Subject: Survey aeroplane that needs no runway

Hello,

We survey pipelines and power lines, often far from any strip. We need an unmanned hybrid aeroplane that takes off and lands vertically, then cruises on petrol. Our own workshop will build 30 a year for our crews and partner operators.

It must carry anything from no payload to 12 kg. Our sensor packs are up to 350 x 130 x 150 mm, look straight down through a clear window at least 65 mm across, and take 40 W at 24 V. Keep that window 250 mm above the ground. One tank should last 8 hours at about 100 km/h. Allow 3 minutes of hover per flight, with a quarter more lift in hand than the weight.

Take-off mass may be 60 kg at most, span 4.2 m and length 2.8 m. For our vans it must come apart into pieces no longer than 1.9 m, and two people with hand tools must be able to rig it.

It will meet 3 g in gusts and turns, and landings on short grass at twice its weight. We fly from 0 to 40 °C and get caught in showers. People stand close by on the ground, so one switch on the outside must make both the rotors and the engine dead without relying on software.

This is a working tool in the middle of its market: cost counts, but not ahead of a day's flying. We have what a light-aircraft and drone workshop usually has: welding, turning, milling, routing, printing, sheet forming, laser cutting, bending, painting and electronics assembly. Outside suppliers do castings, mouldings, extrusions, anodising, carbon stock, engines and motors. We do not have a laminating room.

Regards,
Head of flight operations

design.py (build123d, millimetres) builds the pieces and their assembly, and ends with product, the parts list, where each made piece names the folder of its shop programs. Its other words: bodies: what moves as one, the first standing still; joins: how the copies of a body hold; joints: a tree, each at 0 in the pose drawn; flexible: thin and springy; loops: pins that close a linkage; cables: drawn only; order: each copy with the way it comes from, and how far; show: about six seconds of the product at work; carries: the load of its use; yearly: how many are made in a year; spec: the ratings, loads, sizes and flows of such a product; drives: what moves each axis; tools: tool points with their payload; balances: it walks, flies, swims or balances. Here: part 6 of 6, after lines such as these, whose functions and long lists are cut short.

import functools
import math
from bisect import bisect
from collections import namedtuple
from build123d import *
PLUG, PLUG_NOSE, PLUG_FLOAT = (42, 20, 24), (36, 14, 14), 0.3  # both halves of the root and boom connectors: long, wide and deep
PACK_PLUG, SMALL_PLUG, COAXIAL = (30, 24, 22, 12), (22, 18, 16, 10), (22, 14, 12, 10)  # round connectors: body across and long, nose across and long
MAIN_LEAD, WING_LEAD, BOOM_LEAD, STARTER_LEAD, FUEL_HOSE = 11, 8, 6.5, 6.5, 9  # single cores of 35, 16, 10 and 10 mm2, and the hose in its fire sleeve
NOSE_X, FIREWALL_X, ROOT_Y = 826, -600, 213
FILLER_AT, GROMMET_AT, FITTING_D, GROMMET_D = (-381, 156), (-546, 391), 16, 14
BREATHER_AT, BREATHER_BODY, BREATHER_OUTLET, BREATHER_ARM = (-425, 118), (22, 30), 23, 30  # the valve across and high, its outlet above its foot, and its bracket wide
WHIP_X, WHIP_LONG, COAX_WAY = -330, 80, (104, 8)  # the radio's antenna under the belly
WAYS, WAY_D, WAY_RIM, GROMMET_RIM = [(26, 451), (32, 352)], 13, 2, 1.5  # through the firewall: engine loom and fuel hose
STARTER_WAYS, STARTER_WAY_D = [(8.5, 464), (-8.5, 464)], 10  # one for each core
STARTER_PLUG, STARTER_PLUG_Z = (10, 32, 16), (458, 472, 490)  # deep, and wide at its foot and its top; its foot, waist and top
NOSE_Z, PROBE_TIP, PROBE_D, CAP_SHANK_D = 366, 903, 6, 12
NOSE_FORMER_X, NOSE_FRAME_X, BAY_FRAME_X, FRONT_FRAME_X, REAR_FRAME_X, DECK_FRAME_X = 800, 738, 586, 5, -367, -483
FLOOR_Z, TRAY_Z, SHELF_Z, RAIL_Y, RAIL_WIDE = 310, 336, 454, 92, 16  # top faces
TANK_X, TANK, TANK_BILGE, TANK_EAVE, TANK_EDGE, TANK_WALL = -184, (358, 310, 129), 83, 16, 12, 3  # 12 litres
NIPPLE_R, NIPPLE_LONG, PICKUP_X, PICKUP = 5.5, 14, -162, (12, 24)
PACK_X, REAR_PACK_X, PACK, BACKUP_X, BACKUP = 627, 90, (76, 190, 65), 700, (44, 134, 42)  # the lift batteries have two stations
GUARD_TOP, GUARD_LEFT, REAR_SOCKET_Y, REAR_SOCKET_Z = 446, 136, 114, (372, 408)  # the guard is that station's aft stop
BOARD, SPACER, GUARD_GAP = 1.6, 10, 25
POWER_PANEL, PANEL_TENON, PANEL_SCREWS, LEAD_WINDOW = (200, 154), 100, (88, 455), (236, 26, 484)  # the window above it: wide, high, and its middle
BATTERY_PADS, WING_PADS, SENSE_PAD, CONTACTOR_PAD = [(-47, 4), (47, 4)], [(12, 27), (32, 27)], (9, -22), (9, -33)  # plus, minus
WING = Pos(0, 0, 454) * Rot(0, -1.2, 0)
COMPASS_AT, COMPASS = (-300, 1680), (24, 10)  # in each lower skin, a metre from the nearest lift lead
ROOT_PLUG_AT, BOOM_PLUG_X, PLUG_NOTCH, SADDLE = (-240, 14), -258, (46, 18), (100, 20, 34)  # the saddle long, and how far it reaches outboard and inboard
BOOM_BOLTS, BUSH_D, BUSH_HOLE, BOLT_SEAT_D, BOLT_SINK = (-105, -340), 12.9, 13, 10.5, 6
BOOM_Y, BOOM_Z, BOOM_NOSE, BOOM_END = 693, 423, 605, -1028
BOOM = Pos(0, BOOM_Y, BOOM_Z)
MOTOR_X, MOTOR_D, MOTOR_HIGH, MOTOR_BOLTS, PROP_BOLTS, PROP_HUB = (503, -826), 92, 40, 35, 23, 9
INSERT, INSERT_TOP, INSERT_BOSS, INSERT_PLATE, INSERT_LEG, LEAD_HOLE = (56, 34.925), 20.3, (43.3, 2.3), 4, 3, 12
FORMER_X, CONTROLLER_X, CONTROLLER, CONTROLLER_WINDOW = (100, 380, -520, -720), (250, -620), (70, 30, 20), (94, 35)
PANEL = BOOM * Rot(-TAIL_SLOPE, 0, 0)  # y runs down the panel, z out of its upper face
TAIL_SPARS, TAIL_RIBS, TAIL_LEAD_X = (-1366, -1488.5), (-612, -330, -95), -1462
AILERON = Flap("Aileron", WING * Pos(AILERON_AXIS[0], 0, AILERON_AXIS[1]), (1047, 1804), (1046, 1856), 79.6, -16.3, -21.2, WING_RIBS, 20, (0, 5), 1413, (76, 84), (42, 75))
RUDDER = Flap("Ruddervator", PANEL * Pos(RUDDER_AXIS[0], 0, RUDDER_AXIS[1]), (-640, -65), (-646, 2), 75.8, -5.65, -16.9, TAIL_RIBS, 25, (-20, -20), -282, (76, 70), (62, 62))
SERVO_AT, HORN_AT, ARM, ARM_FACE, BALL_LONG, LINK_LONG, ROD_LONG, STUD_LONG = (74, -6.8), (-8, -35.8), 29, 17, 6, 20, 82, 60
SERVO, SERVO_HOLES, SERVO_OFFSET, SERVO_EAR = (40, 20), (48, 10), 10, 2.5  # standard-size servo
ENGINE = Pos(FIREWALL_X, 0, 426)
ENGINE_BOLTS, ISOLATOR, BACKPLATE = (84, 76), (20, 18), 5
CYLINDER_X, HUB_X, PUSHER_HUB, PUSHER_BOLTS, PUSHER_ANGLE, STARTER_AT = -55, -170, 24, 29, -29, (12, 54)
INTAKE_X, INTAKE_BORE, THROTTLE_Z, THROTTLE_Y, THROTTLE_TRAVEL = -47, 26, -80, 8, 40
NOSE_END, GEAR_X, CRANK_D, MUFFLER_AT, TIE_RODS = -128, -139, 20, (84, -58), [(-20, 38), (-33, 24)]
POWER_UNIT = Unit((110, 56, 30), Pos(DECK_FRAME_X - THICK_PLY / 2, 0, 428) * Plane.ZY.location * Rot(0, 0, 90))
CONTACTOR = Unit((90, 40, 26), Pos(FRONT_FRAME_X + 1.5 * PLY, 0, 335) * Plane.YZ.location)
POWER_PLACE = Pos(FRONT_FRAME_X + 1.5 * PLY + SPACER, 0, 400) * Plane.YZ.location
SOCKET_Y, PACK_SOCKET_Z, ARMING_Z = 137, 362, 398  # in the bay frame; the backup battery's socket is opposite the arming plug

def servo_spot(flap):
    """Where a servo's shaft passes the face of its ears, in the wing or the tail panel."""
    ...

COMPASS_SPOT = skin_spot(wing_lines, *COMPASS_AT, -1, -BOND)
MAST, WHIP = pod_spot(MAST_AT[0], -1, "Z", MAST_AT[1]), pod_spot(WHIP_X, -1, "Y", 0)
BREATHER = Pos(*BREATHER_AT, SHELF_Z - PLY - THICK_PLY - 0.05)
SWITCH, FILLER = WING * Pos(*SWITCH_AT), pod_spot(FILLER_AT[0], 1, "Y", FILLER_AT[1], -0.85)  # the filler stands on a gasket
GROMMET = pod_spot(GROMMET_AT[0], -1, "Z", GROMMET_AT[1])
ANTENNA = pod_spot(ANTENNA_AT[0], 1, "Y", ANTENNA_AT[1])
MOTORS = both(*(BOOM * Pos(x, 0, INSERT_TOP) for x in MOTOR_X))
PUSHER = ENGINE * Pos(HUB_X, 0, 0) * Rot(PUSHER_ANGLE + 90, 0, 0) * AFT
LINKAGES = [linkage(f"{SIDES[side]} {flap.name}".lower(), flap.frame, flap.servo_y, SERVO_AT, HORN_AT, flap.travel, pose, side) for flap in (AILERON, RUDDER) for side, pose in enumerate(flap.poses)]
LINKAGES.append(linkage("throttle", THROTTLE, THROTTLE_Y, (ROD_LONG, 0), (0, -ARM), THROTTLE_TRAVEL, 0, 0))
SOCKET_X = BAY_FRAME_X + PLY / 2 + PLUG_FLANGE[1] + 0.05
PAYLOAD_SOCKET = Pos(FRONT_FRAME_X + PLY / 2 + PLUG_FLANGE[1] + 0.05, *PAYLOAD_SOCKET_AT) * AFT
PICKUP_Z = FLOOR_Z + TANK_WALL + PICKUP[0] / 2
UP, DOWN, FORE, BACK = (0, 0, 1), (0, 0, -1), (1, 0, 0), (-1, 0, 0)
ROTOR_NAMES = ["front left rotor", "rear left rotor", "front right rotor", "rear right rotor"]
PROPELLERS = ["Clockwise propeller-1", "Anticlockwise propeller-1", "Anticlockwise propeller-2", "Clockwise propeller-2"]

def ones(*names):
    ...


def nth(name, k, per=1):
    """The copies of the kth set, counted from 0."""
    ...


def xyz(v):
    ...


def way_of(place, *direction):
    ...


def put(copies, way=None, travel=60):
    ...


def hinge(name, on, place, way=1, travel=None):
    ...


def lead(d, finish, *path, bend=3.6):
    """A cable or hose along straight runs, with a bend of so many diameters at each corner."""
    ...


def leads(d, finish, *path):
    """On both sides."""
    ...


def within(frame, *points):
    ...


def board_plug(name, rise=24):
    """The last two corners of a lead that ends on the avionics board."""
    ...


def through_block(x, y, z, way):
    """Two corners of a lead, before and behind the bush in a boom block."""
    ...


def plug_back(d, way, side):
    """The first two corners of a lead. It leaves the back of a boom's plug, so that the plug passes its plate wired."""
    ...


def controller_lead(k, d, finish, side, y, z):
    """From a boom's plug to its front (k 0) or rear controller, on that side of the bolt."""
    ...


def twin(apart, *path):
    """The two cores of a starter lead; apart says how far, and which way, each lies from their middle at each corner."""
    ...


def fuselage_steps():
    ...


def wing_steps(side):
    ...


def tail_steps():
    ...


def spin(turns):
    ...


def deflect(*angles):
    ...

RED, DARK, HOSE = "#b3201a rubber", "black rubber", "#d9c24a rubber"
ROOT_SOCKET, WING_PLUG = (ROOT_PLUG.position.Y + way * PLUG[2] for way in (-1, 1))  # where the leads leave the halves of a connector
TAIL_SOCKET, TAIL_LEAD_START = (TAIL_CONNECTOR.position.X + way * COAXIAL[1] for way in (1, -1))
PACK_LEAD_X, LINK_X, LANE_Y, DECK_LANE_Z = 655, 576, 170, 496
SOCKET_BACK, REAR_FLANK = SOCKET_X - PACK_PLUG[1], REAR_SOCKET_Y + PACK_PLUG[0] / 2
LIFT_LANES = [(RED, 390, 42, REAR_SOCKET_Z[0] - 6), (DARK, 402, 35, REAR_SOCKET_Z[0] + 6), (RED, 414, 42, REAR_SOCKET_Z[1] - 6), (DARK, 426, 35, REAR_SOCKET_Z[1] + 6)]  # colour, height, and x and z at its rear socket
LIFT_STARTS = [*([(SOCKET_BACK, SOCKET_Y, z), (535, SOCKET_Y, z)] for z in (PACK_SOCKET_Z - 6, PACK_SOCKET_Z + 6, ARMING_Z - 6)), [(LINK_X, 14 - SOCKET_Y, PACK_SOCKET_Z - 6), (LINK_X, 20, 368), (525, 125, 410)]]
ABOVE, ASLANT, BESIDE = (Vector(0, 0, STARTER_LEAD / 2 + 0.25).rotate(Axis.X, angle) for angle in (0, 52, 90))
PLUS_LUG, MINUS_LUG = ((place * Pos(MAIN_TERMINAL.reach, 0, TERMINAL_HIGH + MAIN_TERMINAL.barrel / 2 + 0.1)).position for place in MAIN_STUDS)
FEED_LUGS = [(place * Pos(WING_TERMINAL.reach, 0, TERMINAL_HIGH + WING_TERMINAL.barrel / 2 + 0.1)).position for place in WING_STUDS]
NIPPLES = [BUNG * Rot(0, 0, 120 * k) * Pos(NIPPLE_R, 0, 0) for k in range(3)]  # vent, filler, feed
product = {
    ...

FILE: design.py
    "joints": [
        *(hinge(name, "airframe", place) for name, place in zip(ROTOR_NAMES, MOTORS)), hinge("pusher", "airframe", PUSHER),
        *(hinge(link.name, "airframe", link.hinge, -1 if link.name.startswith("right") else 1, [-link.travel - link.pose, link.travel - link.pose]) for link in LINKAGES),
        *(hinge(f"{link.name} arm", "airframe", link.arm) for link in LINKAGES),
        *(hinge(f"{link.name} rod", f"{link.name} arm", link.links[0] * Pos(0, 0, BALL_LONG / 2)) for link in LINKAGES),
    ],
    "loops": [{"between": [f"{link.name} rod", link.name], "at": xyz((link.links[1] * Pos(0, 0, BALL_LONG / 2)).position), "axis": xyz(way_of(link.hinge, 0, 0, 1))} for link in LINKAGES],
    "drives": [
        *({"joint": name, "by": nth("Stator", k) + nth("Bell", k), "rated": 5.2, "peak": 8, "speed": 5000 * 6} for k, name in enumerate(ROTOR_NAMES)),
        {"joint": "pusher", "by": ones("Crankcase", "Crankshaft"), "rated": 11, "peak": 11, "speed": 8000 * 6},
        *({"joint": link.name, "by": nth("Servo case", k) + nth("Servo arm", k), "rated": 2, "peak": 3.5, "speed": 320} for k, link in enumerate(LINKAGES)),
    ],
    # The mean chord is 383, from x = -55; the rotors' middle is at 28% of it, and the neutral point near 54%. With a full tank and the lift batteries in the nose the
    # centre of gravity is at 38% without payload, 24% with 5 kg at the tool point and 19% with 7 kg. For more, the lift batteries move with their strap to the rear
    # station, between the guard and the rear stop: 12 kg then give 19% with a full tank and 16% with an empty one. Four times 190 N lift 54 kg with 40% to spare.
    "tools": [{"on": "Cargo floor-1", "at": [305, 0, FLOOR_Z], "payload_kg": 12}],
    # Lift rail: two 7S packs, put in series by the arming plug, 52 V, 190 A in hover and 400 A peak -> 35 mm2 -> contactor -> power board -> 16 mm2, root and boom
    # plugs -> 10 mm2 -> four speed controllers, which limit at 100 A -> motors. Plus and minus lie side by side. Each pack has its own protection; a flight rail has no fuse.
    # The sockets of the two stations are wired alike, in parallel, and their poles lie deep; at the rear one the right pack is turned over, so that both leads lie on the left.
    # 24 V rail: generator, 300 W, and backup battery -> power unit -> starter, by 10 mm2; and, over the avionics board, engine controller, ignition and fuel pump, 2 A,
    # and the payload socket, 2 A, with its trigger and CAN. Every branch has its own fuse, and every plug on both boards a latch.
    # Backup rail: backup battery -> the power unit's fused tap -> a second lead and inlet of the avionics board. It alone keeps autopilot and contactor alive, to land on the rotors.
    # 8 V rails: five converters on the avionics board, 5 A each, one for each servo, which draws 4 A at stall.
    # 5 V rails: two regulators, 2 A each, one on either inlet -> by a lead each, the autopilot's two supply inputs -> modem, satellite receiver, airspeed sensor and both compasses.
    # The contactor is held from both inlets, by a fuse, a pole of the stop switch and a core each; diodes join them on the power board, where a capacitor bridges 0.2 s.
    # The autopilot's outputs reach servos and speed controllers over the avionics board; the power board reports the lift voltage to it.
    # The stop switch needs no software: two poles open the contactor, and the third takes the supply off engine controller, pump, ignition and the starter's relay.
    # It stays pressed until the hatch is latched, so the rotors are dead while hands are near them.
    # Its circuits pass the left root plug, so they are open while that wing is off.
    # Dark leads but those of lift rail and starter are bundles. Each ends in a keyed plug or a lug, is tied down
    # every 100 mm, and has slack to lift out its cover, connector, panel, shelf or firewall; each hose has a spring clip
    "cables": [
        *(lead(MAIN_LEAD, finish, (PACK_LEAD_X, way * PACK[1] / 2, z + dz), (PACK_LEAD_X, way * SOCKET_Y, PACK_SOCKET_Z + dz), (SOCKET_X + PACK_PLUG[1], way * SOCKET_Y, PACK_SOCKET_Z + dz)) for way, z in ((1, 412), (-1, 368)) for finish, dz in ((RED, 7), (DARK, -7))),
        lead(MAIN_LEAD, DARK, (LINK_X, SOCKET_Y, PACK_SOCKET_Z + PACK_PLUG[0] / 2), (LINK_X, SOCKET_Y, ARMING_Z - PACK_PLUG[0] / 2)),
        lead(MAIN_LEAD, RED, (LINK_X, SOCKET_Y - PACK_PLUG[0] / 2, ARMING_Z), (LINK_X, 14 - SOCKET_Y, PACK_SOCKET_Z + 6)),
        *(lead(MAIN_LEAD, finish, *start, (450, LANE_Y, z - 10), (130, LANE_Y, z), (x, LANE_Y, z), (x, REAR_FLANK, end)) for start, (finish, z, x, end) in zip(LIFT_STARTS, LIFT_LANES)),
        lead(MAIN_LEAD, DARK, (MINUS_LUG.X, REAR_FLANK - PACK_PLUG[0], MINUS_LUG.Z), MINUS_LUG),
        lead(MAIN_LEAD, RED, (36, REAR_SOCKET_Y - 10, REAR_SOCKET_Z[0] - 11), *within(CONTACTOR.place, (84, 0, 18), (CONTACTOR.size[0] / 2, 0, 18))),
        lead(MAIN_LEAD, RED, *within(CONTACTOR.place, (-CONTACTOR.size[0] / 2, 0, 18), (-122, 0, 18)), (PLUS_LUG.X, -122, PLUS_LUG.Z), PLUS_LUG, bend=3.1),
        *(cable for finish, lug, y, x in zip((RED, DARK), FEED_LUGS, (80, 89), (-241, -230)) for cable in leads(WING_LEAD, finish, lug, (lug.X, lug.Y, LEAD_WINDOW[2]), (-85, y, DECK_LANE_Z), (-192, y, DECK_LANE_Z), (x, y + 45, 467), (x, ROOT_SOCKET, 463))),
        *leads(6, DARK, *board_plug("left", 30)[::-1], (-253, 135, 464), (-253, ROOT_SOCKET, 463)),
        *(cable for d, finish, dx in ((WING_LEAD, RED, -1), (WING_LEAD, DARK, 10), (4, DARK, -11)) for cable in leads(d, finish, *within(WING, (ROOT_PLUG_AT[0] + dx, WING_PLUG, 13), (ROOT_PLUG_AT[0] + dx, 520, 13), (BOOM_PLUG_X + dx, 620, 10.5), (BOOM_PLUG_X + dx, BOOM_Y - PLUG[1] / 2, 10.5)))),
        *leads(4, DARK, *within(WING, (-256, WING_PLUG, 18), (-264, 400, 14), (-264, 500, 14), (-317, 640, 13), (-317, 750, 13), (-288, 860, 8), (-288, AILERON.servo_y - 27, 8))),
        *leads(3, DARK, *within(WING, (-258, WING_PLUG, 10), (-269, 400, 14), (-269, 500, 14), (-321, 640, 13), (-321, 750, 13), (-308, 860, 7.5), (-308, 1620, 7.5)), WING * COMPASS_SPOT * Pos(0, COMPASS[0] / 2, -7)),
        *(cable for k in range(2) for size in ((BOOM_LEAD, RED, 1, 4, -1.5), (BOOM_LEAD, DARK, -1, 4, -1.5), (3, DARK, 1, 10, 3.3)) for cable in controller_lead(k, *size)),
        *(cable for x, motor, way in zip(CONTROLLER_X, MOTOR_X, (1, -1)) for cable in leads(9, DARK, *within(BOOM, (x + way * CONTROLLER[0] / 2, 9, -8), (x + way * 60, 9, -8), (motor - way * 100, 0, -7), (motor, 0, -12), (motor, 0, INSERT_TOP + 2)))),

        *leads(3, DARK, *plug_back(3, -1, -1), *through_block(BOOM_BOLTS[1], -1, 3.3, -1), *within(BOOM, (-510, -9, 6), (-555, -9, 11), (-685, -9, 11), (-730, -9, 4), (-830, -8, -2), (-900, 0, 0), (TAIL_SOCKET, 0, 0))),
        *leads(3, DARK, *within(PANEL, (TAIL_LEAD_START, 0, 0), (TAIL_LEAD_X, 0, 0), (TAIL_LEAD_X, -50, 1), (TAIL_LEAD_X, -80, 4), (TAIL_LEAD_X, RUDDER.servo_y - 20, 4), (servo_spot(RUDDER).X + SERVO_OFFSET - SERVO[0] / 2, RUDDER.servo_y - 20, 4))),
        *twin([ABOVE] * 4, (682, -BACKUP[1] / 2, 368), (682, -110, 382), (645, -SOCKET_Y, ARMING_Z), (SOCKET_X + SMALL_PLUG[1], -SOCKET_Y, ARMING_Z)),
        *twin([ABOVE] * 3 + [ASLANT] * 2 + [BESIDE] * 4 + [ASLANT] + [ABOVE] * 2, (SOCKET_X - SMALL_PLUG[1], -SOCKET_Y, ARMING_Z), (550, -SOCKET_Y, ARMING_Z), (500, -LANE_Y, 402), (95, -LANE_Y, 402), (35, -107, LEAD_WINDOW[2]), (-20, -107, LEAD_WINDOW[2]), (-100, -107, DECK_LANE_Z), (-262, -107, DECK_LANE_Z), (-380, -118, 462), (-440, -104, 421), (-503, -100, 421), (-503, -POWER_UNIT.size[0] / 2, 421)),
        lead(3, DARK, (727, -15, 397), (727, -45, 397), (690, -106, 396), (620, -106, 392), (560, -106, 392), (520, -140, 415), (480, -LANE_Y, 415), (102, -LANE_Y, 415), (46, -96, 486), (-20, -96, 486), (-100, -97, DECK_LANE_Z), (-215, -97, 502), (-215, -60, 502), (-215, -60, 484)),
        lead(4, DARK, *within(PAYLOAD_SOCKET, (0, 0, SMALL_PLUG[1]), (0, 0, 50)), (-100, -122, DECK_LANE_Z), (-280, -122, DECK_LANE_Z), *board_plug("payload", 32)),
        *leads(3, "clear", (NOSE_FORMER_X - 17, 1.5, NOSE_Z), (728, 5, NOSE_Z - 2), (728, 5, 378)),
        lead(3, DARK, *within(POWER_PLACE, (*SENSE_PAD, BOARD), (*SENSE_PAD, 18), (0, 10, 18), (0, 76, 18)), (-40, 0, 476), (-70, 107, 476), (-105, 107, DECK_LANE_Z), (-270, 107, DECK_LANE_Z), *board_plug("sense", 30)),
        lead(3, DARK, *within(POWER_PLACE, (*CONTACTOR_PAD, BOARD), (*CONTACTOR_PAD, 13), (CONTACTOR_PAD[0], -45, 13))),
        # The stop's six cores, twisted, from the board to the left root and on to the wing tip
        lead(3, DARK, (-247, ROOT_SOCKET, 470), (-247, 165, 471), (-266, 130, 481), (-290, 20, 488), *board_plug("stop")),
        lead(3, DARK, *within(WING, (-250, WING_PLUG, 19), (-258, 400, 19.5), (-258, 500, 19.5), (-319, 640, 16.8), (-319, 750, 16.8), (-308, 860, 11.5), (-308, 1470, 11.5), (-275, 1600, 8), (-275, 1785, 8)), *within(SWITCH, (0, 0, -34), (0, 0, -20))),
        lead(5, DARK, *board_plug("autopilot", 39)[::-1], (-270, -45, 503), (-270, -45, 484)),
        lead(3, DARK, *board_plug("reserve", 36)[::-1], (-256, -40, 500), (-256, -40, 484)),
        lead(3, DARK, (-238, 29.5, 462), (-238, -30, 462)),
        lead(3, DARK, (WHIP_X, FITTING_D / 2, 294), *((WHIP_X, y, z) for y, z in ((98, 300), (110, 316), (144, 332), (167, 385), (167, 455))), (-290, 110, 460), (-250, 74.5, 462)),  # the radio's coaxial lead
        lead(3, DARK, *within(ANTENNA, (-18, 0, -10), (-18, 0, -24)), (-222, 0, 476), (-222, -30, 476)),
        lead(6, DARK, (-486, 22, 432), (-452, 28, 432), (-452, 28, 490), *board_plug("supply", 26)),
        lead(3, DARK, (-486, 36, 436), (-446, 60, 436), (-446, 60, 488), *board_plug("backup")),
        lead(3, DARK, *board_plug("starter")[::-1], (-440, -52, 488), (-440, -52, 434), (-486, -35, 434)),
        lead(4, DARK, *board_plug("engine")[::-1], (-442, -26, 488), (-442, -26, 388), (-458, -26, 388)),
        *(lead(STARTER_LEAD, finish, (-516, y, 445), (-560, y, z), (FIREWALL_X - GROMMET_RIM, y, z)) for finish, (y, z) in zip((RED, DARK), STARTER_WAYS)),
        *twin([-BESIDE] * 4, *((FIREWALL_X + x, y, z) for x, y, z in ((-GROMMET_RIM - STARTER_PLUG[0], 0, 484), (-26, 0, 484), (-50, STARTER_AT[0], 480), (-60, STARTER_AT[0], 480)))),
        lead(4, DARK, (-516, WAYS[0][0] - 2.5, 445), (-560, WAYS[0][0] - 2.5, WAYS[0][1]), (FIREWALL_X - ISOLATOR[1], WAYS[0][0] - 2.5, WAYS[0][1])),  # from the generator
        lead(5, DARK, (-469, 34, 400), (-469, 34, 423), (-469, 90, 423), (-530, 90, 430), (-565, WAYS[0][0] + 2, WAYS[0][1]), (FIREWALL_X - ISOLATOR[1], WAYS[0][0] + 2, WAYS[0][1])),
        lead(3, DARK, (-463, 10, 400), (-463, 10, 414), (-463, 82, 414), (-530, 78, 420), (-545, 0, 432), (-567, 0, 432)),
        lead(3, DARK, (-458, 0, 360), (-425, 0, 360), (-425, 0, 342)),
        lead(3, DARK, (-469, 45, 390), (-469, 80, 385), (-538, 74, 382), (-538, 36, 376), (-538, 34, 346), (-538, 19, 346)),
        *leads(5, "#8d9094 rubber", (-567, 20, 412), (-530, 20, 412), *within(GROMMET, (0, 0, -35), (0, 0, 24)), *within(ENGINE, (-10, 140, -16), (-30, 122, 0), (CYLINDER_X + 6, 122, 0))),
        # The vent starts at the front of the tank's top and rises to the valve, whose seat is above the full level; the mast lets it out 160 outboard of the left muffler
        lead(4, "brass", *within(NIPPLES[0], (0, 0, -9), (0, 0, -30)), (-300, 0, 430), (-25, 0, FLOOR_Z + TANK[2] - TANK_WALL - 4)),
        lead(6, HOSE, *within(NIPPLES[0], (0, 0, NIPPLE_LONG), (0, 0, 59)), *within(BREATHER, (0, 0, -33), (0, 0, -14)), bend=3.1),
        lead(6, HOSE, *within(BREATHER, (-BREATHER_BODY[0] / 2 - 8, 0, BREATHER_OUTLET), (-43, 0, BREATHER_OUTLET)), (-464, 130, 410), (-415, 120, 385), *within(MAST, (0, 0, -36), (0, 0, -14))),
        lead(6, HOSE, *within(NIPPLES[1], (0, 0, NIPPLE_LONG), (0, 0, 42)), (-404, 100, 412), *within(FILLER, (0, 0, -42), (0, 0, -16))),
        lead(6, HOSE, *within(NIPPLES[2], (0, 0, NIPPLE_LONG), (0, 0, 37)), (-412, -20, 365), (-412, -20, 342)),
        lead(5, HOSE, *within(NIPPLES[2], (0, 0, -9), (0, 0, -50)), (PICKUP_X - 60, 0, PICKUP_Z + 2), (PICKUP_X, 0, PICKUP_Z)),
        lead(FUEL_HOSE, DARK, (-422, 22, 342), (-422, 22, 385), (-450, 94, 372), (-500, 94, 362), (-565, *WAYS[1]), (-618, *WAYS[1]), (-638, 17, 360)),  # the pressure hose in its fire sleeve
    ],
    "order": [
        *fuselage_steps(), put(ones("Joiner"), (0, 1, 0), 1000), *wing_steps(0), *wing_steps(1), put(nth("Lock screw", 0, 4), way_of(WING, 0, 0, 1), 80), *tail_steps(),
        put(PROPELLERS, UP), put(nth("Propeller screw", 0, 16), UP), put(ones("Pusher propeller"), BACK), put(ones("Pusher washer"), BACK), put(nth("Pusher bolt", 0, 6), BACK),
    ],
    "show": [
        {"move": {**deflect(20, -20, 25, 25), "pusher": 360}, "seconds": 0.8},
        {"move": {**deflect(-20, 20, -25, 25), "pusher": 720}, "seconds": 0.8},
        {"move": {**deflect(0, 0, 0, 0, -THROTTLE_TRAVEL), **spin(5), "pusher": 1440}, "seconds": 2, "steady": True},
        {"move": {**deflect(0, 0, 10, 10, THROTTLE_TRAVEL), **spin(8), "pusher": 2880}, "seconds": 1.4, "steady": True},
        {"move": {**deflect(-12, 12, 0, 0), "pusher": 4320}, "seconds": 1.2, "steady": True},
    ],
    "carries": [{"on": ones("Cargo floor"), "newtons": 120}, {"on": ones("Tank"), "newtons": 90}],
    # The eight hours are those of a tank of petrol; the lift battery gives three and a half minutes of hover
    "spec": {
        "size": [2500, 3800, None], "grams": 29000, "volts": 51.8, "run_hours": 8,
        "loads": [*({"on": copy, "newtons": 200, "way": list(UP), "at": xyz(place.position)} for copy, place in zip(nth("Stator", 0, 4), MOTORS)), {"on": "Crankcase-1", "newtons": 200, "way": list(FORE), "at": xyz((ENGINE * Pos(NOSE_END, 0, 0)).position)}],
    },
}
